Refineries and process works on the coast need a large steam boiler that arrives finished. They have a quay and a foundation but no crew to build a boiler on site, so it comes by barge and is set down in one lift. It stands outdoors and runs day and night between yearly shutdowns. It must burn gas or oil. Operators need to see the flame, and inspectors need to get into every vessel large enough to enter. The site supplies the fan, fuel train, feed pump, economiser, stack and platforms. The boiler is designed to EN 12952. We expect to sell 12 a year.

| Need | Target or limit |
|---|---|
| Steam at the outlet flange | at least 80 t/h at 42 bar gauge and 400 °C |
| Feedwater from the site's economiser | 230 °C |
| Flue gas to that economiser | at most 600 °C |
| Fuel | gas at 2 bar or oil at 10 bar |
| Combustion air | at most 35 mbar, from a duct 1,500 × 700 mm |
| Dry mass as lifted, from two vertical slings | at most 220 t |
| Size as lifted | within 16.5 × 12.5 × 16.5 m high |
| Cladding within reach | at most 60 °C in air of 25 °C |
| Pipe connections | ASME B16.5 Class 600: steam DN200, feed DN100 |
| Electricity | 400 V three-phase, 50 Hz, fused at 16 A; controls to IP65 |
| Price ex works | about €4 million |

---

**What 80 t/h asks for**

I design for 91 t/h, to leave room for fouling. That is 25.3 kg/s. Raising it from water at 230 °C to steam at 400 °C takes 25.3 × (3,210 − 990) kJ/kg = 56 MW in the boiler itself. With the economiser and stack loss, the fuel comes to 76 MW. Pressure losses put the drum at 45.4 bar, so the pressure parts are sized for 47.5 bar, where water boils at 262 °C.

The other load case is the lift: 220 t on two slings, or 1,080 kN each.

**Water in the tubes, and two drums**

A fire-tube boiler is simpler. At this output I would expect a shell about 4.5 m across, and each flat end would then carry 15.9 m² × 4.75 MPa = 76 MN. That rules it out. The water goes inside the tubes.

An A-type boiler, with a lower drum on each side of the furnace, is symmetrical and hangs level. It also needs a second lower drum over 12 m long, with its own heads, manholes and tube seats. The price aim decides for the D-type: one steam drum above one water drum, with the furnace to one side. I pay for that in the lifting frame, because the weight sits toward the drums.

The furnace is about 9.95 × 6.64 m and 7.7 m high. Gas turns at its far end, crosses the superheater and the tube bank, and leaves at the rear.

**Drums weakened by their own holes**

The steam drum has a bore of 1,600 mm and a wall of 70 mm in P355. Plain hoop stress is 4.75 × 835 / 70 = 57 MPa. The roof tubes enter every 152 mm through 89.4 mm seats, which leaves 62.6 mm between holes, so the stress there is 57 × 152 / 62.6 = 138 MPa. A 60 mm wall would reach 160 MPa.

Between an end-wall header and the first tube seat, only 32 mm remains in the steam drum and 38 mm in the water drum. The headers are therefore set right through the drum wall, and their own walls, 25 mm above and 16 mm below, make up for the metal lost.

**One tube size, and what it costs in heat**

Every wall, bank and superheater tube is 88.9 × 5 mm. One large size means few bending dies, one set of expanders and few joints, which suits the price aim. The bank has 98 tubes, and ten more cool the end walls beside it. I estimate that gas leaves it at 535 °C, which the economiser can use. A bank of many small tubes would cool the gas further, but at far more joints.

The front, roof and division tubes stand 152 mm apart with 8 mm fins between them. At the mean furnace flux of 35 MW / 290 m² = 121 kW/m², the middle of a fin runs 121,000 × 0.0315² / (2 × 40 × 0.008) = 190 K above the tube. At 262 + 190 = 452 °C or more, that is nearly 30 K past the 425 °C or so where plain carbon steel begins to graphitise, so these fins are 13CrMo4-5, preheated to weld. The floor tubes are at least 304 mm apart. The same sum gives over 2,000 K there, so bare steel is impossible and castable refractory buries them.

**Keeping the superheater cool**

Forty loops of stainless 304 stand in gas that enters at about 1,110 °C. If all were fed in parallel, steam would pass at only 7 m/s. Diaphragms in the headers make four passes of ten loops, and 25.3 / (18 kg/m³ × 0.049 m²) gives 29 m/s. A spray nozzle in the outlet riser trims the temperature.

**Two burners rather than one**

One 76 MW burner would need a throat of about 820 mm and would throw a longer flame. Two of 38 MW, one above the other, need 580 mm each, and four wall tubes bow aside round each throat. With 14 kg/s of air per burner, the throat speed is 44 m/s and takes about 12 of the 35 mbar. The rest serves the swirler, the air slots and the gas path. A sliding sleeve on each barrel covers slots 250 mm long and travels 280 mm, so it clears them fully. Each burner has gas spuds round a central oil gun.

**Letting a hot box grow**

The long wall grows 9.95 m × 13 × 10⁻⁶ × 240 K = 31 mm. I-beams stiffen the walls, but each is welded only to its middle clip and slides in the others. The front corners are bolted through crossed slots. The water drum's middle saddle is bolted tight and the outer two slide.

**Hanging it from the steam drum**

Slings from the base would bear on the cladding and foul the valves above it. I lift by the steam drum, the strongest part, and steady the front wall with hangers. The hook eyes lie 6,230 mm behind the hangers and 1,390 mm ahead of the drum pins. The drum therefore takes 6,230 / 7,620 = 82% of each sling's load, or 880 kN. The 120 mm hook pins bear on two 30 mm cheeks at 1,080,000 / (2 × 30 × 120) = 150 MPa. Spare eyes 110 and 190 mm further forward allow for a centre of gravity ahead of my estimate.

The base and header casing, about 14 t, then hang on six M36 saddle bolts. Their centre lies 2.1 m ahead of the drum's axis, so they pry about the saddles' rear edges and the front three bolts take 137 × 2.64 / (3 × 1.03) = 117 kN each. The tapped beam flanges must be proved at that load, and at more under the middle saddle, which is bolted tight and takes up the weight first.

**Making twelve a year**

Twelve boilers pay for few dies. Beams and tubes are sawn, plates are flame- or plasma-cut, drum courses are rolled, stress-relieved and then drilled, and most joints are welded. Bank, floor and roof tubes enter their drums along a radius, so that they can be rolled tight and belled. Burner swirlers are cast from foam patterns. The 1 mm aluminium cladding is cross-broken one diamond at a time with short form blocks.

I buy valves, soot blower heads, sight ports, access doors, igniters, flame scanners, actuators and cabinet devices. Each of these needs its own approval or tooling.

**Order of assembly**

1. Weld the base; set the saddles and water drum.
2. Fit the lower bank tubes, superheater, wall tubes and floor.
3. Build the steam drum with its internals, upper tubes and roof; lower it and butt-weld the bank tubes.
4. Close the walls. The corner linings go in before the corner fins shut them in. Then fit the girts and stiffening beams.
5. Test with water at 71 bar while the seams are still bare. Most of the outside steam pipes come later and need a test of their own before they are lagged.
6. Cast the linings, insulate, clad from the bottom up and lay the roof.
7. Add the header casing, the remaining steam pipes, windbox, burners, valves and wiring, then pin on the lifting frame.

**Check against the brief**

- Steam, 80 t/h at 42 bar and 400 °C: 91 t/h by heat balance; to be tested.
- Feedwater at 230 °C: assumed throughout. The rating depends on the economiser.
- Flue gas, 600 °C: 535 °C estimated; to be tested.
- Gas or oil: both are fitted to each burner; to be tested.
- Flame view: met, with eight sight ports, two of which look across the mouths of the throats.
- Entry: each drum has a manhole of 406 × 305 mm at both ends, a size still to be checked against EN 12952. The furnace is entered through the 580 mm throat of a withdrawn burner.
- Air, 35 mbar: to be tested. The duct opening is met.
- Mass, 220 t: I estimate 170 t, and a sum of the pieces comes nearer 194 t. To be weighed.
- Size: met, at 14.84 × 10.96 × 14.65 m over valves, water column and lifting frame.
- Cladding, 60 °C: missed at the outside steam pipes and valves, the flue stub, the manhole rings and the water column, elsewhere to be tested. Walls have 100 mm of wool, but the downcomers, beside the soot blowers, have room for only 38 mm at mid-face. With wool of 0.055 W/mK and 6 W/m²K outside, 237 / (0.038 / 0.055 + 1 / 6) = 276 W/m² would put their casing at 25 + 276 / 6 = 71 °C. They are wrapped in aerogel felt of 0.03 W/mK instead: 237 / (0.038 / 0.03 + 1 / 6) = 165 W/m², and 25 + 165 / 6 = 53 °C. The outside steam pipes and valves are bare and must be lagged in the works, leaving the safety valves' springs and levers free. The thickness of that lagging, and its fit round the valves and at the deck and hood, have to be worked out. The flue stub has 75 mm of castable inside bare steel. Even at 0.3 W/mK that passes 510 / (0.075 / 0.3 + 1 / 6) = 1,224 W/m², and 25 + 1,224 / 6 = 229 °C. It needs lagging outside, with the steel's temperature under it checked. The bare manhole rings and water column need removable covers.
- Lift and barge: not shown. Frame, lugs and drum must be calculated with the crane's dynamic factor, uneven sling loads and the barge's motion.
- Outdoors by the sea, a year between shutdowns: not shown. The paint, and the joints of aluminium to steel, must be chosen for salt air; fouling over a year is to be tested.
- Connections: met, with a DN200 flange on the steam valve and a DN100 on the feed check valve. Class 600 carries 69 bar at 400 °C, against 47.5.
- Electricity: met, at 3.5 A. IP65 is to be tested.
- EN 12952: to be proved by full calculation and the water test. The drum's 138 MPa leaves little margin.
- Price: not costed, which must be done before release. One tube size, two drums and cut plate serve it.

The weak spots are my own trade-offs. The fins run hot: even in 13CrMo4-5, the 8 mm of the front, roof and division walls must still pass a check at the peak flux near the flame, or grow thicker. The bar that seals the division wall's upper header to the steam drum is 80 mm wide, bare to the fire and still P355. At the mean flux its middle runs 121,000 × 0.04² / (2 × 40 × 0.008) = 300 K above its edges, or at 262 + 300 = 562 °C, so it must be covered with castable. Each lower end header feeds 41 tubes from one end, so circulation needs proving; if a tube can starve, the front end needs a feed pipe too. The model below has neither that cover, nor that feed pipe, nor the lagging of the steam pipes, valves and flue stub, nor the covers of the manhole rings and water column. The fins, seal bar, end headers, saddle bolts, lagging and covers hold up its release, as do the calculations for EN 12952, lift and barge, the choices for salt air and the costing. The hot steam line moves up to 22 mm in a gap of 25 mm. The control cabinet has no vent, so its inside temperature must be measured on the first boiler.

design.py (build123d, millimetres) builds the pieces and their assembly, and ends with product, the parts list, where each made piece names the folder of its shop programs. Its other words: bodies: what moves as one, the first standing still; joins: how the copies of a body hold; joints: a tree, each at 0 in the pose drawn; stops: copies that meet at the end of a range; springs: their two ends; order: each copy with the way it comes from, and how far; show: about six seconds of the product at work; stands: false if it is held, hung or bolted down; mounted: what a wall, door or bench holds; yearly: how many are made in a year; spec: the ratings, loads, sizes and flows of such a product; drives: what moves each axis; tools: tool points with their payload; harnesses: wires and cables with their ends, holds and runs, cut to length. Part 1 of 11:

FILE: design.py
"""Shop-assembled two-drum D-type water-tube boiler in its lifting frame.

The origin lies under the near corner of the casing; x runs along the drums toward the burners, y to the rear.
Angles round a drum count from the top toward the rear.
"""
from collections import namedtuple
from copy import deepcopy
from functools import cache
from math import asin, atan2, ceil, cos, degrees, dist, pi, radians, sin, sqrt, tan

from build123d import *
from build123d.topology import SkipClean


# Rating: 91 t/h of steam at 42 bar and 400 C from 2 x 38 MW of fuel; the drum works at 45.4 bar, and the pressure parts are sized for 47.5
# Heat balance for 29.5 kg/s of gas: the furnace's 290 m2 take 35 MW (gas to 1110 C), the superheater's 113 m2 take 10.5 MW (840 C), the bank's
# 189 m2 and its walls 11.5 MW (535 C), and the economiser, which is shipped apart and warms the feed from 110 to 230 C, 13 MW (150 C)
# The site brings fan, fuel train, feed pump, economiser, stack and platforms, and pipes or blanks for the open flanges

# Main sizes
LENGTH = 10400
SKIRT_Z, BELT_Z, EAVE_Z = 650, 4500, 9300
DRUM_Y, WATER_Z, STEAM_Z = 7450, 1250, 9400
CENTRES = STEAM_Z - WATER_Z
WALL_TUBE, HEADER, DOWNCOMER = (88.9, 5), (219, 12.5), (324, 12.5)  # outside diameter, wall
TUBE_R, HEADER_R = WALL_TUBE[0] / 2, HEADER[0] / 2
CROWN = 181  # from the back of the cladding to the tubes' crowns
WALL = CROWN + TUBE_R
BANK_HALF = 580
DIVISION_Y, REAR_Y = DRUM_Y - BANK_HALF, DRUM_Y + BANK_HALF
WIDTH = REAR_Y + WALL
SLOPE = 3  # of floor, roof and end headers
DESIGN_BAR = 47.5
FINE_PITCH, LEAD_IN, UNDERCUT = 2, 2, (5, 0.5)  # of large threads: chamfer; width and depth of the relief

# Drums: height of the axis, inner and outer radius, radius over the wool, overhang of the shell, angle of the long seam
Drum = namedtuple("Drum", "z inner outer lagged overhang seam")
STEAM = Drum(STEAM_Z, 800, 870, 990, 1150, 45)
WATER = Drum(WATER_Z, 450, 495, 590, 730, 135)
KNUCKLE, DISH, HEAD_SKIRT = 0.34, 1.8, 50  # radii of the heads as shares of the drum's; their straight flange
HEAD_STEPS = (9, 4)  # chords in knuckle and crown
STUB_PROUD, TUBE_PROUD, TUBE_BELL = 10, 18, (15, 4)  # welded and expanded ends stand so far into the drum; length and spread of a bell
TUBE_SEAT, ROLLED, ROLLED_TAPER = 89.4, 55, 4  # the reamed seat; from its end a tube is rolled out to it so far

# Tube walls and bank
PITCH, PANEL_TUBES, PANELS = 152, 16, 4
PANEL = PITCH * PANEL_TUBES
PANEL_X = [LENGTH / 2 + (k - PANELS / 2) * PANEL for k in range(PANELS)]
FIN_X = [PANEL_X[0] + k * PITCH for k in range(PANELS * PANEL_TUBES + 1)]
TUBE_X = [x + PITCH / 2 for x in FIN_X[:-1]]
FLOOR_X, END_X = TUBE_X[:len(TUBE_X) // 2:2] + TUBE_X[len(TUBE_X) // 2 + 1::2], [WALL, LENGTH - WALL]
TUBE_BEND, PIPE_BEND, ELBOW_LAND = 180, 305, 2
FIN_T, END_PLATE_T, WELD_GAP, CHORD_GAP = 8, 6, 0.1, 0.25
FIN_FOOT, FIN_ROOT, FIN_RELIEF = 70, 1, 30  # reach of the folded foot; root gap at a header; where an edge strip leaves the fold
END_FACE = CROWN - END_PLATE_T
EDGE_STRIP = PANEL_X[0] - CROWN
FLOOR_RUN = (DRUM_Y - WALL) / cos(radians(SLOPE))
FLOOR_RISE = (DRUM_Y - WALL) * tan(radians(SLOPE))
FLOOR_DROP = TUBE_R + FIN_T  # from the floor tubes' axis to the underside of their plate
HEADER_COPE, HEADER_PORT = 45, 150  # the upper front header ends so far from the end headers' axes, and opens into them
SCALLOP_TAPER = [(40, 1600), (95, 1100)]  # where the floor's edge runs out along an end header
BANK_PITCH, BANK_COLUMNS, BANK_JOINT = 190, 14, 3900  # a bent tube is butt-welded from two halves, so high over the water drum's axis
BANK_X = [LENGTH / 2 + (k - 0.5) * BANK_PITCH for k in range(BANK_COLUMNS)]  # astride the drums' middle seam
Row = namedtuple("Row", "offset foot head front rear")  # from the drums' plane; its lean into the water and the steam drum; its tubes on either side
BANK_ROWS = [Row(140, 13.5, 8, BANK_X + END_X, BANK_X + END_X), Row(280, 27, 16, BANK_X, BANK_X), Row(445, 43, 26, BANK_X + END_X, BANK_X + END_X),
             Row(720, 60, 42, END_X, [])]  # the tubes at END_X cool the end plates
BLOWER_LANE = (BANK_ROWS[1].offset + BANK_ROWS[2].offset) / 2
WALL_STUB, WALL_STUB_STOP, DIVISION_STUB_X, REAR_STUB_X = (168, 12.5), 40, (1600, 4000, 7800, 8800), (2800, 7800)  # clear of the bank's seats
SEAL_BAR_W, SEAL_BAR_AT = 80, 90  # a seal bar lies so far beside the stubs' axes
SCREEN = 4  # over so many pitches the gas turns from the furnace into the superheater
DIVISION_X = [TUBE_X[1], *TUBE_X[SCREEN:]]
DOOR_X, REAR_PIPE_X, REAR_PIPE_LANE = [TUBE_X[26], TUBE_X[58]], (870, 3590), 170  # the rear tubes stand aside for doors and steam pipes
REAR_X = sorted([x for x in TUBE_X[::2] if all(abs(x - other) > REAR_PIPE_LANE for other in (*DOOR_X, *REAR_PIPE_X))]
                + [x + side * REAR_PIPE_LANE for x in REAR_PIPE_X for side in (-1, 1)])
END_Y = [WALL + k * PITCH for k in range(1, 42)]
END_FIN_Y = [y + PITCH / 2 for y in END_Y]
END_TUBE_STOP, HEADER_RUN, CAP_T, CAP_CHAMFER = 80, 7350, 35, 5
END_HEADERS = {WATER: (HEADER[0], 16), STEAM: (HEADER[0], 25)}  # welded right through the drum's wall, they reinforce it beside the first tube seat
DRUM_SEAMS = [FIN_X[11], LENGTH / 2, FIN_X[-12]]
DOWNCOMER_X = [-400, LENGTH + 400]

# Castable linings
FLOOR_COVER, FLOOR_JOINT_Y, KERB = 30, 3600, (50, 130, 260)  # over the tubes' crowns; a kerb's back, brow and toe, from its header's axis
LINING_FACE, END_LINING_Y, END_LINING_Z, FLUE_LINING, LINING_JOINT = 510, 6520, (1340, 9240), 75, 3
SHIELD, SHIELD_DECK, DAM_X = 50, 300, (980, 1100)
BED_CHORDS = 36  # round a header
BLANKET, CORNER_BEVEL = 13, 60  # refractory wool on the end walls' skin casing; of the fibre boards in the front corners

# Base: sections are depth, width, web, flange
CROSS_BEAM, LONG_BEAM, BEARER = (640, 300, 13.5, 26), (400, 300, 13.5, 24), (200, 200, 9, 15)
CROSS_X = [250, LENGTH / 2, LENGTH - 250]
BASE_Y, BASE_END, LONG_BEAM_Y, LONG_BEAM_Z = 250, 8155, (400, 3900, 8005), 240
CROSS_Y = [BASE_Y, BASE_Y + LONG_BEAM[1], BASE_Y]  # the middle cross beam stops behind the front beam
LONG_BEAM_LENGTH = CROSS_X[1] - CROSS_X[0] - CROSS_BEAM[2]
BEARER_Y, BEARER_LENGTH, POST = (480, 3900), 9600, (160, 160, 8)
POST_X = [LENGTH / 2 + (k - 1.5) * 2940 for k in range(4)]
POST_Z = LONG_BEAM_Z + LONG_BEAM[0] / 2
SADDLE_T, SADDLE_HALF, SADDLE_FOOT, SADDLE_BOLT, SADDLE_THREAD, SADDLE_SLOT = 160, 420, 50, (30, 490), 36, (72, 38)
ANCHOR_HOLE, ANCHOR_Y = 39, (900, 6600)  # for M36
STIFFENER_T, STIFFENER_SNIPE, STIFFENER_Y = 20, 35, (1400, 4650)
EARTH_BOSS, EARTH_THREAD, EARTH_CORE, EARTH_HOLE = (70, 40), 12, 10.2, (22, 28)  # diameter, length; depth of thread and core hole

# Flanges to ASME B16.5 Class 600: bore, neck, diameter, thickness, raised face, bolt circle, holes, hole
Flange = namedtuple("Flange", "bore neck d t face circle count hole")
DN25 = Flange(25, 54, 125, 17.5, 50.8, 88.9, 4, 19)
DN50 = Flange(50, 84, 165, 25.4, 92, 127, 8, 19)
DN80 = Flange(75, 117, 210, 31.8, 127, 168.3, 8, 22)
DN100 = Flange(100, 152, 275, 38.1, 157, 215.9, 8, 26)
DN200 = Flange(194, HEADER[0], 420, 55.6, 270, 349.2, 12, 32)
RAISED_FACE = 6.4

# Drum branches: x, angle, size, radius at the outer end
Branch = namedtuple("Branch", "x angle size reach")
AUXILIARY, VENT, SAMPLE = Branch(-625, 0, DN100, 1190), Branch(-165, 0, DN80, 1310), Branch(-690, -48, DN50, 1090)
SAFETY = [Branch(x, 0, DN80, 1050) for x in (4250, 4800)]
FEED, DOSING, SKIMMER = Branch(11050, 112, DN100, 1150), Branch(10720, 100, DN50, 1150), Branch(10500, 91, DN50, 1150)
GAUGE, BLOWDOWN = Branch(10900, 0, DN50, 1050), Branch(10700, 180, DN50, 660)
BLOWER_SUPPLY = Branch(11350, 55, DN50, 1100)
LEVEL_STUB, LEVEL_AT, LEVEL_REACH = (48.3, 7), (300, 520), 880
LEVEL_PLUG_D, LEVEL_PLUG_T = 48, 20

# Manholes, oval 406 x 305, measured outward from the inner face of the ring
MANHOLE, RING_D, RING_LENGTH, RING_SEAT, RING_BORE, RING_INSET = (406, 305), 540, 330, 80, 470, 50
COVER_LAP, COVER_T, COVER_PLAY, COVER_THREAD, COVER_CORE, GASKET_T, YOKE, YOKE_HOLE = 22, 50, 5, (30, 42), 48, 3, (70, 87), 33
COVER_HINGE, HINGE_PIN, HINGE_EYE, HINGE_PLATE_T = (250, -85), 20, 21, 25  # the eye's play lets the cover find its seat

# Inside the steam drum, measured from its axis
BAFFLE_X, BAFFLE_ARC, BAFFLE_R, BAFFLE_T = (60, LENGTH - 60), (118, 270), 690, 6
CYCLONES, CYCLONE_PITCH, CYCLONE, CYCLONE_H, CYCLONE_Y, CYCLONE_NECK = 12, 820, (300, 4), 500, -400, 190
CYCLONE_INLET, CYCLONE_INLET_AT, CYCLONE_DECK_W, VORTEX_BREAKER = (100, 200, 4), (85, 130), 340, 150
DRY_BOX_X, DRY_BOX_W, DRY_BOX_Z, DRY_BOX_T, DRYER = (750, 3850), 600, 430, 5, (3000, 560, 150)
FEED_PIPE, SERVICE_PIPE, FEED_PIPE_R, SERVICE_PIPE_R, SPARGER_X, SPARGER_PITCH = (114.3, 6), (60.3, 4), 500, 560, (600, 10250), 400
FEED_JET, SERVICE_JET, BRACKET, BRACKET_T = 24, 8, (380, -270, 50), 10

# Superheater
LOOP_PITCH, LOOP_PLANES, PASSES = 115, 20, 4
LOOP_X = [1150 + k * LOOP_PITCH for k in range(LOOP_PLANES)]
HEATER, HEATER_X, HEATER_HALF, HEATER_Z = (324, 30), (720, 3740), 280, 3250
Loop = namedtuple("Loop", "height side offset lean leg")  # the header on which its bent length stands, its offset there and its foot's lean; its straight leg's offset
LOOPS = {"Inner": Loop(4940, 1, -180, -34, 60), "Outer": Loop(5140, -1, -160, -30, 50)}
LOOP_BEND, LOOP_TAIL, LOOP_STOP, LEG_STOP, HEATER_STOP, PIPE_STOP, SPACER_PLAY = 160, 140, 120, 100, 70, 80, 2
DIAPHRAGM_T, WEEP_HOLE, SPACER_T, CRADLE_X, CRADLE, LINK_X, LINK_DROP = 12, 10, 10, (1500, 3000), (400, 80, 20), 1320, 330  # a cradle's half width, drop and thickness
STEAM_TAP_AT, RELIEF_REACH, THERMOWELL_D = 245, 420, 25 - 2 * WELD_GAP
STEAM_OUTLET, RISER_X, DOWNPIPE_Y = Branch(REAR_PIPE_X[1], 0, DN200, 1150), REAR_PIPE_X[0], 8600
CROSSOVER_Z, RISER_Y, OUTLET_Z, OUTLET_X, OUTLET_END_Y = STEAM_Z + STEAM_OUTLET.reach + PIPE_BEND, 9350, 9000, -700, 10020
SUPPORT_Y, SUPPORT_BASE, SUPPORT_CAN, SUPPORT_SADDLE, PIPE_RISE = 9705, (260, 140, 20), (130, 160), (120, 60), 40  # the steam line rises 38 when hot
SMALL_PIPE, SMALL_BEND, SMALL_VALVE_Z, FLOOR_HOLE = (33.7, 4), 100, 660, 70
DRAIN_AT, DRAIN_FALL, SPRAY_X = (RISER_X, 9550), (1100, 900), RISER_X + 450
SPRAY_AT, SPRAY_D, SPRAY_REACH, SPRAY_JET, AIR_VENT_AT, AIR_VENT_REACH = 400, 48, 200, 8, 270, 170

# Firing, measured outward from the end plate
BURNER_Y, BURNER_Z = END_FIN_Y[18], (3200, 5800)
THROAT_W, THROAT_H, THROAT_DEPTH = 670, 1800, (-240, 140)
THROAT_D, THROAT_PLAY, THROAT_BORE, THROAT_MOUTH, THROAT_COLLAR = 660, 6, 580, 600, (740, 60)
OPENING_STRAIGHT, OPENING_RAMP, OPENING_STEP, OPENING_BEND = 300, 520, 120, 220
WINDBOX_W, WINDBOX_HALF, WINDBOX_DEPTH, WINDBOX_T, WINDBOX_FRONT_T, WINDBOX_BRIDGE = 1800, 950, 1175, 6, 16, 470
AIR_INLET, AIR_INLET_AT = (1500, 700), 700
BURNER_HOLE, BURNER_PLATE_D, BURNER_PLATE_T, BURNER_CIRCLE, BURNER_BOLTS = 770, 900, 20, 840, 4
BARREL, CORE, SPUD = (610, 5), (219, 4), (33.7, 3)
AIR_SLOTS, AIR_SLOT, AIR_SLOT_AT, DAMPER_LENGTH, DAMPER_T, DAMPER_TRAVEL, ROD_R, ROD_D = 6, 250, 685, 280, 4, 280, 350, 20
SPUD_CIRCLE, SPUDS, VANES, GUN_D, PILOT_R = 170, 4, 8, 42, 225
DAMPER_PLAY, ROD_THREAD, ROD_INSIDE, ACTUATOR_H, ACTUATOR_EARS = 1, 16, 100, 460, 110
CORE_TIP, PILOT_TIP, SPUD_TIP, SWIRLER_AT, SWIRLER_LENGTH, VANE_ANGLE, MANIFOLD_H, PILOT_H = 210, 90, 40, 290, 140, 30, 220, 220
MANIFOLD, MANIFOLD_WALL_H, GUN_GUIDE, GUN_THREAD, GUN_SEAT, PILOT_THREAD, VANE_T, SWIRLER_HUB = (273, 12), 190, (80, 18), 48, 36, 36, 10, 246
GAS_INLET_LENGTH, BURNER_THREAD, EAR_THREAD = 260, 16, 10
IGNITER_R, SCANNER_R, PILOT_SOCKET_AT, ACTUATOR_MOTOR = 45, 40, 130, (-90, 38)  # the motor's offset and radius
BURNER_FACE = WINDBOX_DEPTH + WINDBOX_FRONT_T

# Burner cabinet, measured from the middle of its back
CABINET, CABINET_T, CABINET_LIP, CABINET_THREAD, CABINET_BOLT_AT, ROOF_SEAM = (600, 600, 200), 2, 25, 8, (259, 120), 0.5
GLAND_PLATE_T, GLAND_THREAD, GLAND_LEAD, GLAND_SHANK, GLAND_H, GLAND_PITCH, GLAND_COUNT, GLAND_BORE = 5, 20, 1.5, 9, 28, 40, 14, 11
LID, LID_GAP, LID_SEAL, LID_SCREW_AT, KEEPER, LID_SWING = (612, 632, 20), 4, (596, 620, 24, 6), (285, 200), (20, 460, 6), 180
LID_HINGE, LID_HINGE_LENGTH, KNUCKLE_D, KNUCKLES, HINGE_LEAF = (-305.5, 178), 540, 10, 9, (2, 24)
CHASSIS, CHASSIS_FOOT, RAIL_LENGTH, DEVICE_RAIL, TERMINAL_RAIL = (480, 500, 20), 32, 470, 100, -120
RAIL, RAIL_RECESS = (35, 27, 7.5, 1), (35.3, 1.3, 2, 5)  # TH35-7.5 to IEC 60715: lips, trough, height, sheet; a device's recess, slot, hook and foot
DUCT, DUCT_WALL, DUCT_SLOT, DUCT_Y = (450, 40, 60), 2, (8, 12.5, 10), (225, -35)  # a slot's width, pitch and sill
Device = namedtuple("Device", "width height depth poles tiers rail spots")  # poles: in each tier, above and below; spots: x of each copy
DEVICES = {"Isolator": Device(72, 90, 68, 4, 1, DEVICE_RAIL, [195]), "Circuit breaker": Device(36, 90, 68, 2, 1, DEVICE_RAIL, [20]),
           "Power supply": Device(60, 124, 117, 6, 1, DEVICE_RAIL, [-40]), "Burner controller": Device(144, 90, 62, 24, 2, DEVICE_RAIL, [-155]),
           "Motor starter": Device(45, 150, 120, 6, 1, DEVICE_RAIL, [75, 125]), "Terminal strip": Device(72 * 6.2, 60, 48, 72, 1, TERMINAL_RAIL, [-11])}
DEVICE_NOSE, MOUTH, MOUTH_Z, TIER = (45, 18), (5, 8), 18, 16
STOP_AT, STOP_THREAD, STOP_HOLE, STOP_BLOCK = (-150, 150), 22, 22.5, (30, 40, 45)  # IEC 60947-5-1
STOP_POLES, STOP_MOUTH_Z, STOP_TIE_BAR = 4, -35, (65, 10, 3)
EARTH_STUD_AT, DOOR_STUD_AT, OUTER_STUD_AT, STUD_SEAT, LUG_T = (-255, -275), (-220, -150), (270, 130), 6, 1.5

# Cable ladders
LADDER_W, WIDE_LADDER_W, STILE, RUNG, RUNG_PITCH, LADDER_FOOT = 100, 150, (4, 25), (20, 4), 250, (20, 40)
LANE, LANES, TIE_SLOT = 18, {LADDER_W: 4, WIDE_LADDER_W: 7}, (7, 10)
LADDER_BED, LADDER_Y, LADDER_LEG_X, LADDER_FOOT_Y, LADDER_LUG_X = 40, -540, 560, -2200, 400  # on the windbox, from the middle of the cabinet's back
WALL_LADDER_OUT, LADDER_GAP_Y, HANGER_Y, HANGER_PAD = 70, (6400, 6550), (4600, 5500, 6350), (60, 100)  # the gap lets the end wall grow
UPRIGHT_LADDER_Y, SPUR_END_Y, DRUM_LADDER_Z, COLUMN_CLEAT, COLUMN_CLEAT_AT = 6970, 7120, 8250, (70, 40, 20), 570  # between the buckstay's end and the downcomer
MOTOR_CLAMP, MOTOR_CLAMP_BORE, MOTOR_POST_T = (26, 12), 11, 6  # diameter and width

# Sockets of the field units: the plug, and the diameter, bore and length of the socket
Socket = namedtuple("Socket", "plug d bore length")
SENSOR_SOCKET, IGNITER_SOCKET = Socket("M12 4", 16, 12, 12), Socket("M12 power 3", 20, 12, 12)  # IEC 61076-2-101, A-coded; IEC 61076-2-111, S-coded
ACTUATOR_SOCKET, MOTOR_SOCKET = Socket("M23 7", 28, 23, 16), Socket("M23 6", 28, 23, 16)
SOCKET_RECESS = 1.5

# Wall fittings
PORT_Z, PORT_X, PORT_Y = (3370, 5650), (FIN_X[1], FIN_X[-2]), (END_FIN_Y[1], END_FIN_Y[30])
SLEEVE, SLEEVE_SPIGOT, SLEEVE_OUT, SLEEVE_THREAD = (60, 9), 50, 70, 42  # M60 x 2
PORT_D, PORT_FACE, SHUTTER_T, SHUTTER_PIVOT, PORT_HOOD, PORT_HOOD_Z, PORT_HOOD_T = 240, 140, 8, 88, (480, 200, 90), 140, 4
TAP_AT = [(END_FIN_Y[36], 6460), (END_FIN_Y[36], 7850), (7810, 6480)]
TAP_FLANGE_D, TAP_CAP_D, TAP_SEAT = 260, 110, 36
NIPPLE_D, NIPPLE_OUT, VENT_RUNS, DRAIN_RUNS = 76, 165, (6750, 1930), (6680,)
NIPPLE_LENGTH, NIPPLE_BORE, NIPPLE_END, NIPPLE_CHAMFER = round(WALL - END_TUBE_STOP + NIPPLE_OUT), 50, 30, 8
DOOR_NECK, DOOR_OUT, DOOR_Z = (457, 10), 60, 2450
DOOR_D, DOOR_SEAT, DOOR_T, DOOR_HINGE, DOOR_LATCH = 500, 40, 20, (300, 70), -285
BLOWER_AT = [(DRUM_Y + BLOWER_LANE, z) for z in (3650, 6550)]
LANCE, BLOWER_FLANGE, BLOWER_CIRCLE, BLOWER_THREAD, BLOWER_OUT = (60, 5), 190, 150, 12, 80
BLOWER_NECK, BLOWER_BORE, BLOWER_FLANGE_T, BLOWER_GEAR, LANCE_SEAT, LANCE_JET, LANCE_PLAY, DUCT_RIM = 120, 65, 22, 230, 80, 8, 3, 70
POPPET_AT, POPPET_NECK, POPPET_STOP, LANCE_BEARING = 150, (42, 6), 16, (200, 140, 12)
BLOWER_PIPE, BLOWER_BEND, BLOWER_LOOP, BLOWER_RISER_Y, BLOWER_RISER_Z = (60.3, 5), 180, 1600, 8300, (3300, 7000)
COLUMN_OUT, COLUMN_HALF, PROBE_DROP, PROBE_OUT, PROBE_R = 140, 620, 200, 170, 40
SWITCH_STEM, SWITCH_THREAD, SWITCH_CASE, AIR_SWITCH_AT = 120, 14, (100, 80, 70), (-650, 450)
FLUE_X, FLUE_Z, FLUE_DEPTH, FLUE_T = (TUBE_X[51], TUBE_X[63]), (6120, 8170), 700, 6

# Globe valves, Class 600, as long as ASME B16.10 has them: height and diameter of the wheel; the stem, its pitch and its turns to open
Valve = namedtuple("Valve", "size length height wheel stem pitch turns flanged inflow", defaults=(True, False))
VALVES = {"Steam valve": Valve(DN200, 660, 800, 500, 44, 8, 6), "Feed valve": Valve(DN100, 432, 560, 360, 32, 6, 5, flanged=False, inflow=True),
          "Blowdown valve": Valve(DN50, 292, 380, 240, 20, 4, 4), "Blower valve": Valve(DN50, 292, 380, 240, 20, 4, 4, flanged=False),
          "Small valve": Valve(DN25, 216, 250, 140, 14, 3, 3)}
CHECK_VALVE = VALVES["Feed valve"]._replace(flanged=True)
SEAT_BORE, SEAT_FACE, DISC, PASSAGE, RAMP, CHAMBER = 0.8, 0.15, (0.92, 0.3), (0.9, 1.15), 2.8, (1.1, 2.3)  # in radii of the bore
BONNET, GLAND_TOP, YOKE_BUSH = (0.35, 0.45), 0.55, (0.8, 0.9)  # as shares of the height

# Safety valves: three seats of 45 pass about 100 t/h at 47.5 bar; the spring, 130 N/mm and 258 long when free, holds the disc with 7.5 kN
ORIFICE, SAFETY_LIFT, SAFETY_SEAT, SAFETY_ROOF, SAFETY_SPINDLE, SAFETY_OUTLET = 45, 12, 200, 300, 24, (250, 215)
SPRING_D, SPRING_WIRE, SPRING_Z = 94, 16, (395, 595)

# Buckstays
LONG_STAY, END_STAY, TIE_BAR = (360, 180, 10, 14), (350, 300, 10, 19), (200, 20)
END_STAY_Y, REAR_STAY_X = (230, 6800), 3875
CLIP_BACK, CLIP_JAW, CLIP_T, CLIP_PLAY, CLIP_AT = 40, 30, 40, 3, (0.15, 0.5, 0.85)  # places as shares of the buckstay's length
DOUBLER_X, DOUBLER_H, DOUBLER_T = (110, 2750), 300, 15
CORNER_REACH, CORNER_T, CORNER_BOLT, CORNER_THREAD, CORNER_SLOT_SIZE = 470, 40, (-110, 330), 30, (70, 32)

# Cladding
COURSE, DIAMOND, LAP, SHEET_T, JACKET_T = 1200, 765, 50, 1, 0.8
BAND, SEAM_LAP, EDGE_GAP, ROOF_LAP = 500, 20, 0.25, 25
JOGGLE, CORNER_CLIP = (21, 29), 28  # a panel's lapping end rises between these places, and its top corner is clipped so far under the lap's middle
CREASE_W, CREASE_TOP, CREASE_H, CROWNING, CELL_MARGIN = 76, 6, 22, 14, (30, 42)
BOSS, BOSS_PITCH, DRIP_EDGE, TRIM_T = (11, 3), 210, 12, 2
GIRT_FLANGE, GIRT_T, GIRT_END = 50, 2, 350
WOOL, WOOL_PIN, WOOL_WASHER, WOOL_PIN_RUN = 100, 8, (80, 2), 4000
WOOL_GAP, WOOL_CORNER, WOOL_TOP, REAR_WOOL_TOP = 5, 16, EAVE_Z - 100, 8780
HEADER_GROOVE, AIR_STOP_Z = (240, 68), (2050, 8250)  # width and depth in the wool; strips of it stop the draught behind a wall's mats
ROOF_SLABS = {"A": (1260, 250), "B": (1260, 340)}  # width and depth in the front and the rear bay
SCREW_D, SCREW_HOLE, SCREW_PILOT, STUD_THREAD = 6.3, 7, 5, 6
ROOF_SLOPE, ROOF_RUN, ROOF_RIB, ROOF_RIB_H, ROOF_SHEETS, EAVE_OUT = 5, 6600, 162.5, 35, 8, 60
PURLINS, PURLIN_X, PURLIN_T = (270, 360, 450), (400, LENGTH - 400), 6
STORM_RAIL, STORM_BOLT = (80, 50, 4), 10  # 1.5 kPa of suction puts 6.5 kN on each M10
STORM_RAILS, BOLTED_SHEETS = ("Outer", "Middle", "Outer"), {"Outer": (0, 2, 5, 7), "Middle": range(ROOF_SHEETS)}  # over each purlin; where their bolts pass
JACKET_ARC, JACKET_STUD, DOME_T, DOWNCOMER_LAGGED = (-61, 123), 25, 1, 400
JACKET_CROWN = range(-16, 17, 2)
DOWNCOMER_CELLS, DOWNCOMER_CORNER = 5, 5  # diamonds along its casing; outer radius of the fold
DOME_PLAY, BARREL_SEAM, STUD_CHAMFER, STUD_HOLE = 4, -45, 3, (18, 22)  # the stud's thread and core hole
NAME_PLATE_AT, NAME_PLATE = (5140, 5620), (1460, 570)
PAD_Z, PAD = 7800, (460, 880)
NAME_PLATE_HOLD, PAD_HOLD, DRIP_SCREWS = [(450, -190), (670, 170)], 400, (-2940, 2750)  # about where their screws lie
DRIP_AT, DRIP_LENGTH, DRIP_W, DRIP_OUT = (3260, 9050), 6300, 40, 50

# Header casing and its hood
CASE_STEP, CASE_DEPTH, CASE_TOP, CASE_POST, CASE_T, CASE_BEAD = 650, 1530, 8680, (80, 80, 6), 3, (30, 12)  # a bead's half width and height
CASE_X, CASE_Y = (-CASE_STEP, 3826), (WIDTH, WIDTH + CASE_DEPTH)
HOOD_X, HOOD_Y, HOOD_H, HOOD_T, HOOD_BEND, DECK_T, DECK_LIP, PIPE_PLAY = (-1200, 1320), 8480, 640, 3, 6, 6, 20, 20
HOT_PIPE_PLAY = 50  # the superheated steam line moves up to 22 sideways when hot
HOOD_NOSE = [(0, 40), (-130, 140), (-130, 450), (50, HOOD_H)]  # its facets, from the foot of its left end
HOOD_VENT, HOOD_VENT_AT, COWL_OUT, HOOD_RIB = 200, (-1130, 160), 120, ((-980, 200), (-780, 30))
HOOD_BEARER, BEARER_REACH, BEARER_CUT = (140, 140, 6), 510, 30
OUTRIGGER, OUTRIGGER_X = (200, 200, 8), (550, 3600)

# Lifting frame: points are y, z
FRAME_X = [FIN_X[12], FIN_X[-13]]
DRUM_EYE, HOOK_EYE, TIP_EYE, WALL_EYE = (DRUM_Y, 10720), (6060, 14450), (-170, 11260), (-170, 8490)
SPARE_EYES, LINK_SPARE_EYE = [(5870, 13650), (5950, 13080)], 1000
CHEEK = [(5720, 14500), (5870, 14650), (6250, 14650), (6400, 14500), (6400, 13200), (6900, 11900), (7700, 10850), (7700, 10600), (7580, 10480),
         (7300, 10480), (6300, 11350), (6150, 12400), (5600, 13050), (5720, 13350)]
TIP_GUSSET = [(-270, 11150), (900, 11190), (760, 11680), (-270, 11380)]
STRUT_ENDS, TIE_ENDS, BRACE_ENDS = ((150, 11260), (6700, 11520)), ((420, 11490), (5950, 13220)), ((6650, 11800), (DRUM_Y, 10680))
BRACE_RUNS = {"Left": 1000, "Right": 1800}
BRACE_FOOT, BRACE_LUG_T, BRACE_BOLT, BRACE_BOLT_AT = (480, 400), 40, 30, 195
CHEEK_GAP, CHEEK_T, MAIN_PIN, PIN_HEAD, PIN_SCREW_R, DRUM_LUG, LUG_BOSS = 220, 30, 120, (200, 20), 82, (440, 195), 260
STRUT, TIE, SPREADER, SPREADER_AT = (CHEEK_GAP, 10), (CHEEK_GAP, 120, 8), (220, 12), (5850, 14250)
LINK_T, LINK_W, FORK_T, FORK_W, FORK_LENGTH, LINK_BOLT = 60, 150, 50, 210, 900, 64
PIN_EYE, PIN_SCREW, LUG_BOSS_T, LINK_EYE, LINK_SPACER = MAIN_PIN + 1, 16, 12, LINK_BOLT + 2, (106, 20)
TIP_BOLT_LENGTH, FORK_BOLT_LENGTH, LINK_THREAD, LINK_PITCH = 360, 240, 153, 6  # ISO 4014
WALL_LUG_Z = (WALL_EYE[1] - 100, WALL_EYE[1] + 360)
LUG_BEAM, LUG_BEAM_X, LUG_BEAM_Z = (300, 100, 10), (FIN_X[5], FIN_X[-6]), sum(WALL_LUG_Z) / 2

AT = {}  # the places of each piece's copies
FOOT = (Align.CENTER, Align.CENTER, Align.MIN)


# ---------------------------------------------------------------- Places and plain stock

def frame(origin, x_dir, z_dir):
    return Plane(origin, x_dir=x_dir, z_dir=z_dir).location


def across(x, y=0, z=0):
    """A place whose XY plane is the boiler's cross-section and whose Z runs along the drums."""
    return frame((x, y, z), (0, 1, 0), (1, 0, 0))


def ray(angle):
    return Vector(0, sin(radians(angle)), cos(radians(angle)))


def chord(radius, offset):
    """Half the chord of a circle at that offset from its centre."""
    return sqrt(radius ** 2 - offset ** 2)


def radial(drum, x, angle, radius):
    """A place on a drum whose Z points away from the axis."""
    return frame(Vector(x, DRUM_Y, drum.z) + ray(angle) * radius, (1, 0, 0), ray(angle))


def spoke(drum, x, angle):
    """A place on a drum's axis whose XY plane holds that axis, with Y pointing away from it."""
    return frame((x, DRUM_Y, drum.z), (1, 0, 0), ray(angle - 90))


def point(place, x=0, y=0, z=0):
    return list((place * Pos(x, y, z)).position)


def heading(place, x=0, y=0, z=1):
    return [round(v, 6) for v in Vector(point(place, x, y, z)) - place.position]


def span_of(span):
    return span[1] - span[0]


def corners(u0, u1, v0, v1):
    return [(u0, v0), (u1, v0), (u1, v1), (u0, v1)]


def plate(outline, thickness, holes=(), windows=()):
    """Flat stock from z = 0, with round holes (u, v, d) and windows (u0, u1, v0, v1)."""
    with BuildPart() as part:
        with BuildSketch():
            Polygon(*outline, align=None)
            for u, v, d in holes:
                with Locations((u, v)):
                    Circle(d / 2, mode=Mode.SUBTRACT)
            for window in windows:
                Polygon(*corners(*window), align=None, mode=Mode.SUBTRACT)
        extrude(amount=thickness)
    return part.part


def turned(profile):
    with BuildPart() as part:
        with BuildSketch(Plane.XZ):
            Polygon(*profile, align=None)
        revolve(axis=Axis.Z)
    return part.part


def solid_of(outside):
    return turned([(0, outside[0][1]), *outside, (0, outside[-1][1])])


def pipe(size, length):
    d, wall = size
    with BuildPart() as part:
        with BuildSketch():
            Circle(d / 2)
            Circle(d / 2 - wall, mode=Mode.SUBTRACT)
        extrude(amount=length)
    return part.part


def expanded_end(bell):
    """How far a tube's wall is spread, and where from its end. Without a bell it is the tube as it goes in."""
    spread = TUBE_SEAT / 2 - TUBE_R
    return [(bell[1], 0), (spread, bell[0]), (spread, ROLLED), (0, ROLLED + ROLLED_TAPER)] if bell else [(0, 0)]


def bent_tube(size, points, radius, gap=CHORD_GAP, bell=None):
    """points: the corners of its centre line; bell: of its first end. The bends are drawn as chords, at most gap inside their arcs."""
    (d, wall), points = size, [Vector(spot) for spot in points]
    ways = [(b - a).normalized() for a, b in zip(points, points[1:])]
    planes = [Plane(points[0], z_dir=ways[0])]
    for corner, before, after in zip(points[1:], ways, ways[1:]):
        angle, axis, side = before.get_angle(after), Axis((0, 0, 0), before.cross(after)), planes[-1].x_dir
        start, arm = corner - before * radius * tan(radians(angle / 2)), before.cross(axis.direction) * radius
        count = ceil(radians(angle) / sqrt(8 * gap / (radius + d / 2)))
        for turn in [k * angle / count for k in range((start - planes[-1].origin).length < gap, count + 1)]:
            planes.append(Plane(start - arm + arm.rotate(axis, turn), side.rotate(axis, turn), before.rotate(axis, turn)))
    planes.append(Plane(points[-1], planes[-1].x_dir, ways[-1]))
    with BuildPart() as part, SkipClean():
        for r, mode in ((d / 2, Mode.ADD), (d / 2 - wall, Mode.SUBTRACT)):
            mouth = [(r + spread, planes[0].offset(along)) for spread, along in expanded_end(bell)]
            rings = [Wire.make_circle(*ring) for ring in mouth + [(r, plane) for plane in planes[1:]]]
            add(Solid.make_loft(rings, ruled=True), mode=mode, clean=False)
    return part.part


def sector(inner, outer, angles, length):
    """A rolled layer along X, in arcs from angle to angle."""
    arcs = [Edge.make_three_point_arc(*[ray(angle) * radius for angle in (start, (start + end) / 2, end)])
            for start, end in zip(angles, angles[1:]) for radius in (inner, outer)]
    ends = [Edge.make_line(ray(angle) * inner, ray(angle) * outer) for angle in (angles[0], angles[-1])]
    with BuildPart() as part:
        extrude(Face(Wire.combine(arcs + ends)[0]), length, dir=(1, 0, 0), clean=False)
    return part.part


def box_section(size, length):
    width, height, wall = size
    with BuildPart() as part:
        with BuildSketch():
            RectangleRounded(width, height, 2 * wall)
            RectangleRounded(width - 2 * wall, height - 2 * wall, wall, mode=Mode.SUBTRACT)
        extrude(amount=length)
    return part.part


def beam(section, length):
    """An I-section along Z with its depth along Y."""
    depth, width, web, flange = section
    with BuildPart() as part:
        with BuildSketch():
            Rectangle(web, depth)
            with GridLocations(0, depth - flange, 1, 2):
                Rectangle(width, flange)
        extrude(amount=length)
    return part.part


def folded(points, thickness, radius, length):
    """Sheet along Z whose middle line runs through points, with that inner radius at each fold."""
    with BuildPart() as part:
        with BuildSketch():
            with BuildLine() as middle:
                FilletPolyline(*points, radius=radius + thickness / 2)
            trace(middle.edges(), line_width=thickness)
        extrude(amount=length)
    return part.part


def drilled(blank, places, d, depth):
    """The blank with a hole along Z of each place, half the depth to either side of it."""
    with BuildPart() as part, SkipClean():
        add(blank, clean=False)
        with Locations(*places):
            Cylinder(d / 2, depth, mode=Mode.SUBTRACT)
    return part.part


HEXAGONS = {6: (10, 4), 8: (13, 5.3), 10: (16, 6.4), 12: (18, 7.5), 16: (24, 10), 30: (46, 18.7), 36: (55, 22.5), 64: (95, 40)}  # ISO 4017: flats, head


def make_bolt(d, length):
    flats, head = HEXAGONS[d]
    with BuildPart() as part:
        with BuildSketch():
            RegularPolygon(flats / 2, 6, major_radius=False)
        extrude(amount=head)
        with BuildSketch():
            Circle(d / 2)
        extrude(amount=-length)
    return part.part


def make_nut(d, height):
    with BuildPart() as part:
        with BuildSketch():
            RegularPolygon(HEXAGONS[d][0] / 2, 6, major_radius=False)
            Circle(d / 2, mode=Mode.SUBTRACT)
        extrude(amount=height)
    return part.part


def with_socket(blank, socket, mouth):
    """The unit with a socket that opens along Z of mouth. Its pins and their carrier are drawn solid."""
    with BuildPart() as part:
        add(blank)
        with Locations(mouth):
            Cylinder(socket.d / 2, 2 * socket.length, align=(Align.CENTER, Align.CENTER, Align.MAX))
            Hole(socket.bore / 2, SOCKET_RECESS)
    return part.part


def make_tapping_screw(length):
    r = SCREW_D / 2
    return turned([(0, -length), (0.65, -length), (r, 5 - length), (r, 0), (6, 0), (6, 3), (4, 5.2), (0, 5.2)])


# ---------------------------------------------------------------- Base

def cross_beam_holes(start):
    """Where the anchors and the saddle's bolts lie in a beam that begins at that y."""
    depth, width = CROSS_BEAM[:2]
    return ([(side * width / 3, -depth / 2, y - start) for side in (-1, 1) for y in ANCHOR_Y],
            [(-side * SADDLE_BOLT[0], depth / 2, DRUM_Y + side * SADDLE_BOLT[1] - start) for side in (-1, 1)])


def make_cross_beam(start):
    with BuildPart() as part:
        add(beam(CROSS_BEAM, BASE_END - start))
        for spots, d in zip(cross_beam_holes(start), (ANCHOR_HOLE, SADDLE_THREAD)):
            with Locations(*spots):
                Cylinder(d / 2, 2 * CROSS_BEAM[3], rotation=(90, 0, 0), mode=Mode.SUBTRACT)
    return part.part


def make_beam_end_plate():
    depth, width = CROSS_BEAM[:2]
    return plate(corners(-width / 2, width / 2, -depth / 2, depth / 2), STIFFENER_T)


def make_web_stiffener(section):
    """Stands between a beam's flanges; the snipes clear its root."""
    depth, width, web, flange = section
    half, reach = depth / 2 - flange, (width - web) / 2
    edge = [(0, half - STIFFENER_SNIPE), (STIFFENER_SNIPE, half), (reach, half)]
    return plate(edge + [(u, -v) for u, v in reversed(edge)], STIFFENER_T)


def make_earthing_boss():
    d, length = EARTH_BOSS
    with BuildPart() as part:
        Cylinder(d / 2, length, align=FOOT)
        chamfer(part.edges().sort_by(Axis.Z)[-1], LEAD_IN)
        with Locations((0, 0, length)):
            Hole(EARTH_THREAD / 2, EARTH_HOLE[0])  # M12
            Hole(EARTH_CORE / 2, EARTH_HOLE[1])
    return part.part


def make_long_beam():
    return beam(LONG_BEAM, LONG_BEAM_LENGTH)


def make_front_beam():
    return beam(LONG_BEAM, CROSS_X[2] - CROSS_X[0] - CROSS_BEAM[2])


def under_floor(y, drop):
    """The point that lies square under the floor tubes' axis at y."""
    return Vector(0, y, WATER_Z + (DRUM_Y - y) * tan(radians(SLOPE))) - ray(SLOPE) * drop


def make_floor_bearer():
    return beam(BEARER, BEARER_LENGTH)


def post_height(row):
    return under_floor(BEARER_Y[row], FLOOR_DROP + BEARER[0]).Z - POST_Z


def make_floor_post(row):
    """Its top is mitred to the slope of the floor."""
    with BuildPart() as part:
        add(box_section(POST, post_height(row) + POST[0]))
        split(bisect_by=Plane((0, 0, post_height(row)), z_dir=ray(SLOPE)), keep=Keep.BOTTOM)
    return part.part


def make_saddle():
    """The middle saddle is bolted tight; the outer ones slide 16 in their slots as the drum grows. In a lift the base hangs on their bolts."""
    rise, foot = WATER_Z - CROSS_BEAM[0], SADDLE_BOLT[1] + 50
    with BuildPart() as part:
        with BuildSketch():
            Polygon(*corners(-foot, foot, 0, SADDLE_FOOT), align=None)
            Polygon(*corners(-SADDLE_HALF, SADDLE_HALF, 0, rise / 2), align=None)
            with Locations((0, rise)):
                Circle(WATER.outer, mode=Mode.SUBTRACT)
        extrude(amount=SADDLE_T / 2, both=True)
        with BuildSketch(Plane.XZ):
            with Locations(*[(side * SADDLE_BOLT[1], side * SADDLE_BOLT[0]) for side in (-1, 1)]):
                SlotOverall(*SADDLE_SLOT, rotation=90)
        extrude(amount=-SADDLE_FOOT, mode=Mode.SUBTRACT)
    return part.part


AT["Cross beam"], AT["Middle cross beam"] = ([frame((CROSS_X[k], CROSS_Y[k], CROSS_BEAM[0] / 2), (-1, 0, 0), (0, 1, 0)) for k in kind] for kind in ((0, 2), (1,)))
AT["Beam end plate"] = [place * Pos(Z=-STIFFENER_T) for place in AT["Cross beam"]]
STIFFENERS = [(x, DRUM_Y, turn) for turn in (0, 180) for x in CROSS_X] + [(CROSS_X[0], y, 180) for y in STIFFENER_Y]
AT["Web stiffener"] = [Pos(x, y, CROSS_BEAM[0] / 2) * Rot(Z=turn) * Pos(CROSS_BEAM[2] / 2, STIFFENER_T / 2) * Rot(X=90) for x, y, turn in STIFFENERS]
AT["Front beam"] = [across(CROSS_X[0] + CROSS_BEAM[2] / 2, LONG_BEAM_Y[0], LONG_BEAM_Z)]
AT["Front beam stiffener"] = [Pos(CROSS_X[1], LONG_BEAM_Y[0], LONG_BEAM_Z) * Rot(Z=turn) * Pos(LONG_BEAM[2] / 2, STIFFENER_T / 2) * Rot(X=90) for turn in (-90, 90)]
AT["Earthing boss"] = [across(CROSS_X[-1] + CROSS_BEAM[2] / 2, y, CROSS_BEAM[0] / 2) for y in ANCHOR_Y]
AT["Long beam"] = [across(x + CROSS_BEAM[2] / 2, y, LONG_BEAM_Z) for y in LONG_BEAM_Y[1:] for x in CROSS_X[:2]]
AT["Floor bearer"] = [Pos(under_floor(y, FLOOR_DROP + BEARER[0] / 2)) * across((LENGTH - BEARER_LENGTH) / 2) * Rot(Z=-SLOPE) for y in BEARER_Y]
AT["Front post"], AT["Middle post"] = ([Pos(x, under_floor(y, FLOOR_DROP + BEARER[0]).Y, POST_Z) for x in POST_X] for y in BEARER_Y)
AT["Saddle"] = [across(x, DRUM_Y, CROSS_BEAM[0]) for x in CROSS_X]
AT["Saddle bolt"] = [Pos(x + side * SADDLE_BOLT[0], DRUM_Y + side * SADDLE_BOLT[1], CROSS_BEAM[0] + SADDLE_FOOT) for x in CROSS_X for side in (-1, 1)]


# ---------------------------------------------------------------- Drums

def course_ends(drum):
    return [HEAD_SKIRT - drum.overhang, *DRUM_SEAMS, LENGTH + drum.overhang - HEAD_SKIRT]


def side_reach(drum):
    """From a drum's axis to those of the division and rear wall's headers beside it."""
    return chord(drum.outer, SEAL_BAR_AT) + SEAL_BAR_W + chord(HEADER_R, SEAL_BAR_AT)


def side_angle(drum):
    lean = degrees(asin(BANK_HALF / side_reach(drum)))
    return lean if drum is WATER else 180 - lean


def bank_angle(drum, row):
    return row.foot if drum is WATER else 180 - row.head


def drum_holes(drum):
    """Rows of radial holes: places along x, angle, diameter. The tube seats are reamed for expanding."""
    seats = [(places, side * bank_angle(drum, row)) for row in BANK_ROWS for side, places in ((-1, row.front), (1, row.rear))]
    welded = [(END_X, -90 - SLOPE, HEADER[0]), (DIVISION_STUB_X, -side_angle(drum), WALL_STUB[0]), (REAR_STUB_X, side_angle(drum), WALL_STUB[0])]
    if drum is WATER:
        seats, facing, branches = [*seats, (FLOOR_X, SLOPE - 90)], 0, [BLOWDOWN]
    else:
        seats, facing = [*seats, (TUBE_X, -90 - SLOPE)], 180
        branches = [AUXILIARY, VENT, SAMPLE, *SAFETY, STEAM_OUTLET, FEED, DOSING, SKIMMER, GAUGE, BLOWER_SUPPLY]
    welded += [(DOWNCOMER_X, facing, DOWNCOMER[0]), *[([b.x], b.angle, b.size.neck) for b in branches]]
    return [(places, angle, TUBE_SEAT) for places, angle in [*seats, (BANK_X, facing)]] + [(places, angle, d + 2 * WELD_GAP) for places, angle, d in welded]


def make_drum_course(drum, number):
    start, end = course_ends(drum)[number:number + 2]
    holes = [Solid.make_cylinder(d / 2, drum.outer / 2, Plane(Vector(x - start, 0, 0) + ray(angle) * (chord(drum.inner, d / 2) - 2), (1, 0, 0), ray(angle)))
             for places, angle, d in drum_holes(drum) for x in places if start < x < end]
    with BuildPart() as part, SkipClean():
        with BuildSketch(Plane.YZ), Locations(Rot(Z=90 - drum.seam)):
            Circle(drum.outer)
            Circle(drum.inner, mode=Mode.SUBTRACT)
        extrude(amount=end - start)
        add(holes, mode=Mode.SUBTRACT)
    return part.part


def head_profile(drum, radius, hole):
    """A 2:1 dished end from its straight flange to the hole in its crown; knuckle and crown are short chords."""
    shoulder, crown = (1 - KNUCKLE) * drum.inner, (DISH - KNUCKLE) * drum.inner
    dish, meet = radius + (DISH - 1) * drum.inner, asin(shoulder / crown)
    knuckle = [pi / 2 + (meet - pi / 2) * k / HEAD_STEPS[0] for k in range(HEAD_STEPS[0])]
    top = [meet + (asin(hole / 2 / dish) - meet) * k / HEAD_STEPS[1] for k in range(HEAD_STEPS[1] + 1)]
    return [(radius, -HEAD_SKIRT), *[(shoulder + (radius - shoulder) * sin(a), (radius - shoulder) * cos(a)) for a in knuckle],
            *[(dish * sin(a), dish * cos(a) - chord(crown, shoulder)) for a in top]]


def dome(drum, inner, outer, manhole, stub):
    """A layer of a dished end between two radii, with holes for the manhole and the level stubs."""
    with BuildPart() as part:
        add(turned(head_profile(drum, outer, manhole) + head_profile(drum, inner, manhole)[::-1]))
        if drum is STEAM:
            with Locations(*LEVEL_SPOTS):
                Cylinder(stub / 2, outer, align=FOOT, mode=Mode.SUBTRACT)
    return part.part


def make_drum_head(drum):
    return dome(drum, drum.inner, drum.outer, RING_D + 2 * WELD_GAP, LEVEL_STUB[0] + 2 * WELD_GAP)


def drum_ends(drum, overhang):
    """Places on the axis at both ends, Z outward and Y up."""
    return [frame((-overhang, DRUM_Y, drum.z), (0, -1, 0), (-1, 0, 0)), across(LENGTH + overhang, DRUM_Y, drum.z)]


def make_level_stub():
    return pipe(LEVEL_STUB, LEVEL_REACH - LEVEL_ROOT)


def make_level_plug():
    """Welded on the spare pair of level stubs."""
    return solid_of(LEVEL_PLUG)

def flanged_neck(size, length):
    """A long welding neck with a raised face, ASME B16.5 Class 600."""
    top = length - RAISED_FACE
    with BuildPart() as part:
        add(turned([(size.bore / 2, 0), (size.neck / 2, 0), (size.neck / 2, top - size.t), (size.d / 2, top - size.t),
                    (size.d / 2, top), (size.face / 2, top), (size.face / 2, length), (size.bore / 2, length)]))
        with Locations((0, 0, top)), PolarLocations(size.circle / 2, size.count, 180 / size.count):
            Hole(size.hole / 2, size.t)
    return part.part


def branch_length(branch, drum=STEAM):
    return branch.reach - drum.inner + STUB_PROUD


def neck_of(size):
    return size.neck, (size.neck - size.bore) / 2


def make_nozzle(branch):
    return flanged_neck(branch.size, branch_length(branch))


def make_stub(branch, drum=STEAM):
    """A plain branch for a butt-welded valve or pipe."""
    return pipe(neck_of(branch.size), branch_length(branch, drum))


def branch_root(branch, drum=STEAM):
    return radial(drum, branch.x, branch.angle, drum.inner - STUB_PROUD)


def branch_end(branch, drum=STEAM):
    return radial(drum, branch.x, branch.angle, branch.reach)


def make_downcomer():
    return pipe(DOWNCOMER, CENTRES - STEAM.inner - WATER.inner + 2 * DOWNCOMER_PROUD)


LETTERS = "ABCDE"
LEVEL_SPOTS, LEVEL_ROOT, DOWNCOMER_PROUD = [(-LEVEL_AT[0], side * LEVEL_AT[1]) for side in (-1, 1)], 240, 35
LEVEL_PLUG = [(LEVEL_PLUG_D / 2, 0), (LEVEL_PLUG_D / 2, LEVEL_PLUG_T - CAP_CHAMFER), (LEVEL_PLUG_D / 2 - CAP_CHAMFER, LEVEL_PLUG_T)]
for title, drum in (("Steam", STEAM), ("Water", WATER)):
    for letter, x in zip(LETTERS, course_ends(drum)[:-1]):
        AT[f"{title} drum course {letter}"] = [Pos(x, DRUM_Y, drum.z)]
    AT[f"{title} drum head"] = drum_ends(drum, drum.overhang)
AT["Level stub"] = [end * Pos(*spot, LEVEL_ROOT) for end in AT["Steam drum head"] for spot in LEVEL_SPOTS]
AT["Level plug"] = [AT["Steam drum head"][0] * Pos(*spot, LEVEL_REACH) for spot in LEVEL_SPOTS]
AT["Auxiliary nozzle"], AT["Vent nozzle"], AT["Sample nozzle"] = [branch_root(AUXILIARY)], [branch_root(VENT)], [branch_root(SAMPLE)]
AT["Service nozzle"] = [branch_root(DOSING), branch_root(SKIMMER)]
AT["Safety valve stub"] = [branch_root(b) for b in SAFETY]
AT["Feed stub"], AT["Gauge stub"], AT["Blower stub"] = [branch_root(FEED)], [branch_root(GAUGE)], [branch_root(BLOWER_SUPPLY)]
AT["Blowdown stub"] = [branch_root(BLOWDOWN, WATER)]
AT["Downcomer"] = [radial(WATER, x, 0, WATER.inner - DOWNCOMER_PROUD) for x in DOWNCOMER_X]


# ---------------------------------------------------------------- Drum internals

def make_belly_plate():
    """Gathers what the risers bring, and leads it behind the apron."""
    return sector(BAFFLE_R, BAFFLE_R + BAFFLE_T, BAFFLE_ARC, span_of(BAFFLE_X) / 2)


def make_apron_plate():
    """Stands on the belly plate's edge; its ports feed the cyclones."""
    width, height, wall = CYCLONE_INLET
    with BuildPart() as part:
        with BuildSketch():
            Rectangle(span_of(BAFFLE_X), chord(STEAM.inner, BAFFLE_R + BAFFLE_T), align=Align.MIN)
            with Locations(*[(x - BAFFLE_X[0], 0) for x in CYCLONE_X]), Locations(CYCLONE_INLET_AT):
                RectangleRounded(width - 2 * wall, height - 2 * wall, wall, mode=Mode.SUBTRACT)
        extrude(amount=BAFFLE_T)
    return part.part


def make_baffle_lip():
    return plate(corners(0, span_of(BAFFLE_X), BAFFLE_R, chord(STEAM.inner, BAFFLE_T)), BAFFLE_T)


def make_baffle_end():
    return sector(BAFFLE_R - 20, STEAM.inner, (BAFFLE_ARC[0] - 1, BAFFLE_ARC[1] + 32), BAFFLE_T)


def make_cyclone():
    """The mixture enters along the wall; water falls from the foot, and steam leaves through the deck."""
    width, height, wall = CYCLONE_INLET
    edges = [Vector(x, -chord(CYCLONE[0] / 2, x)) * 2 for x in (CYCLONE_INLET_AT[0] + side * (width / 2 - wall) for side in (-1, 1))]
    with BuildPart() as part:
        with Locations(Pos(Z=-CYCLONE_H / 2) * Rot(Z=180)):
            add(pipe(CYCLONE, CYCLONE_H))
        with BuildSketch(Plane.XY.offset(CYCLONE_INLET_AT[1])):
            Polygon((0, 0), *edges, align=None)
        extrude(amount=height / 2 - wall, both=True, mode=Mode.SUBTRACT)
    return part.part


def make_cyclone_inlet():
    """Along Z from the cyclone's axis to the apron; its mouth is coped to the can."""
    with BuildPart() as part:
        add(box_section(CYCLONE_INLET, BAFFLE_R + CYCLONE_Y))
        with Locations((-CYCLONE_INLET_AT[0], 0)):
            Cylinder(CYCLONE[0] / 2 + WELD_GAP, CYCLONE_H, rotation=(90, 0, 180), mode=Mode.SUBTRACT)
    return part.part


def make_cyclone_deck():
    """The common lid of the cyclones, with a steam outlet over each."""
    half = CYCLONE_DECK_W / 2
    return plate(corners(-half, (CYCLONES - 1) * CYCLONE_PITCH + half, -half, half), BAFFLE_T, [(k * CYCLONE_PITCH, 0, CYCLONE_NECK) for k in range(CYCLONES)])


def make_vortex_breaker():
    """Stands across a downcomer's mouth, so that no steam is drawn down."""
    width, height, bore = DOWNCOMER[0] - 4, VORTEX_BREAKER, chord(DOWNCOMER[0] / 2 - DOWNCOMER[1] - WELD_GAP, BRACKET_T / 2)
    edge = [(bore, -height), (bore, 0), (width / 2, 0), (width / 2, height)]
    return plate(edge + [(-u, v) for u, v in reversed(edge)], BRACKET_T)


def make_dry_box():
    with BuildPart() as part:
        add(folded(*DRY_BOX_FOLDS))
        with Locations((0, DRY_BOX_Z, span_of(DRY_BOX_X) / 2)):
            Box(DRYER_PORT[0], 2 * DRY_BOX_T, DRYER_PORT[1], mode=Mode.SUBTRACT)
    return part.part


def drum_gusset(span, heights, thickness, holes=()):
    """A plate across the steam drum, trimmed to its bore."""
    with BuildPart() as part:
        add(plate(corners(*span, *heights), thickness, holes))
        Cylinder(STEAM.inner, thickness, rotation=(0, 0, -90), align=FOOT, mode=Mode.INTERSECT)
    return part.part


def make_dry_box_end():
    half = DRY_BOX_W / 2 + 2 * DRY_BOX_T
    return drum_gusset((-half, half), (DRY_BOX_Z - 2 * DRY_BOX_T, STEAM.outer), DRY_BOX_T)


def make_steam_dryer():
    length, width, height = DRYER
    zigzag = [(12 * (-1) ** k, k * height / 4) for k in range(5)]
    with BuildPart() as part:
        add(plate(corners(-length / 2, length / 2, -width / 2, width / 2), height, windows=[(6 - length / 2, length / 2 - 6, 6 - width / 2, width / 2 - 6)]))
        with BuildSketch(Plane.YZ), GridLocations(25, 0, 21, 1):
            Polygon(*[(u + 1, v) for u, v in zigzag], *reversed(zigzag), align=None)
        extrude(amount=length / 2 - 6, both=True)
    return part.part


def sparger_elbow_line(branch, size, radius):
    """From the inner end of a branch, along which Z points outward."""
    depth = radius - STEAM.inner + STUB_PROUD
    return size, [(0, 0, 0), (0, 0, depth), (SPARGER_X[1] - branch.x, 0, depth)], round(1.75 * size[0], -1)
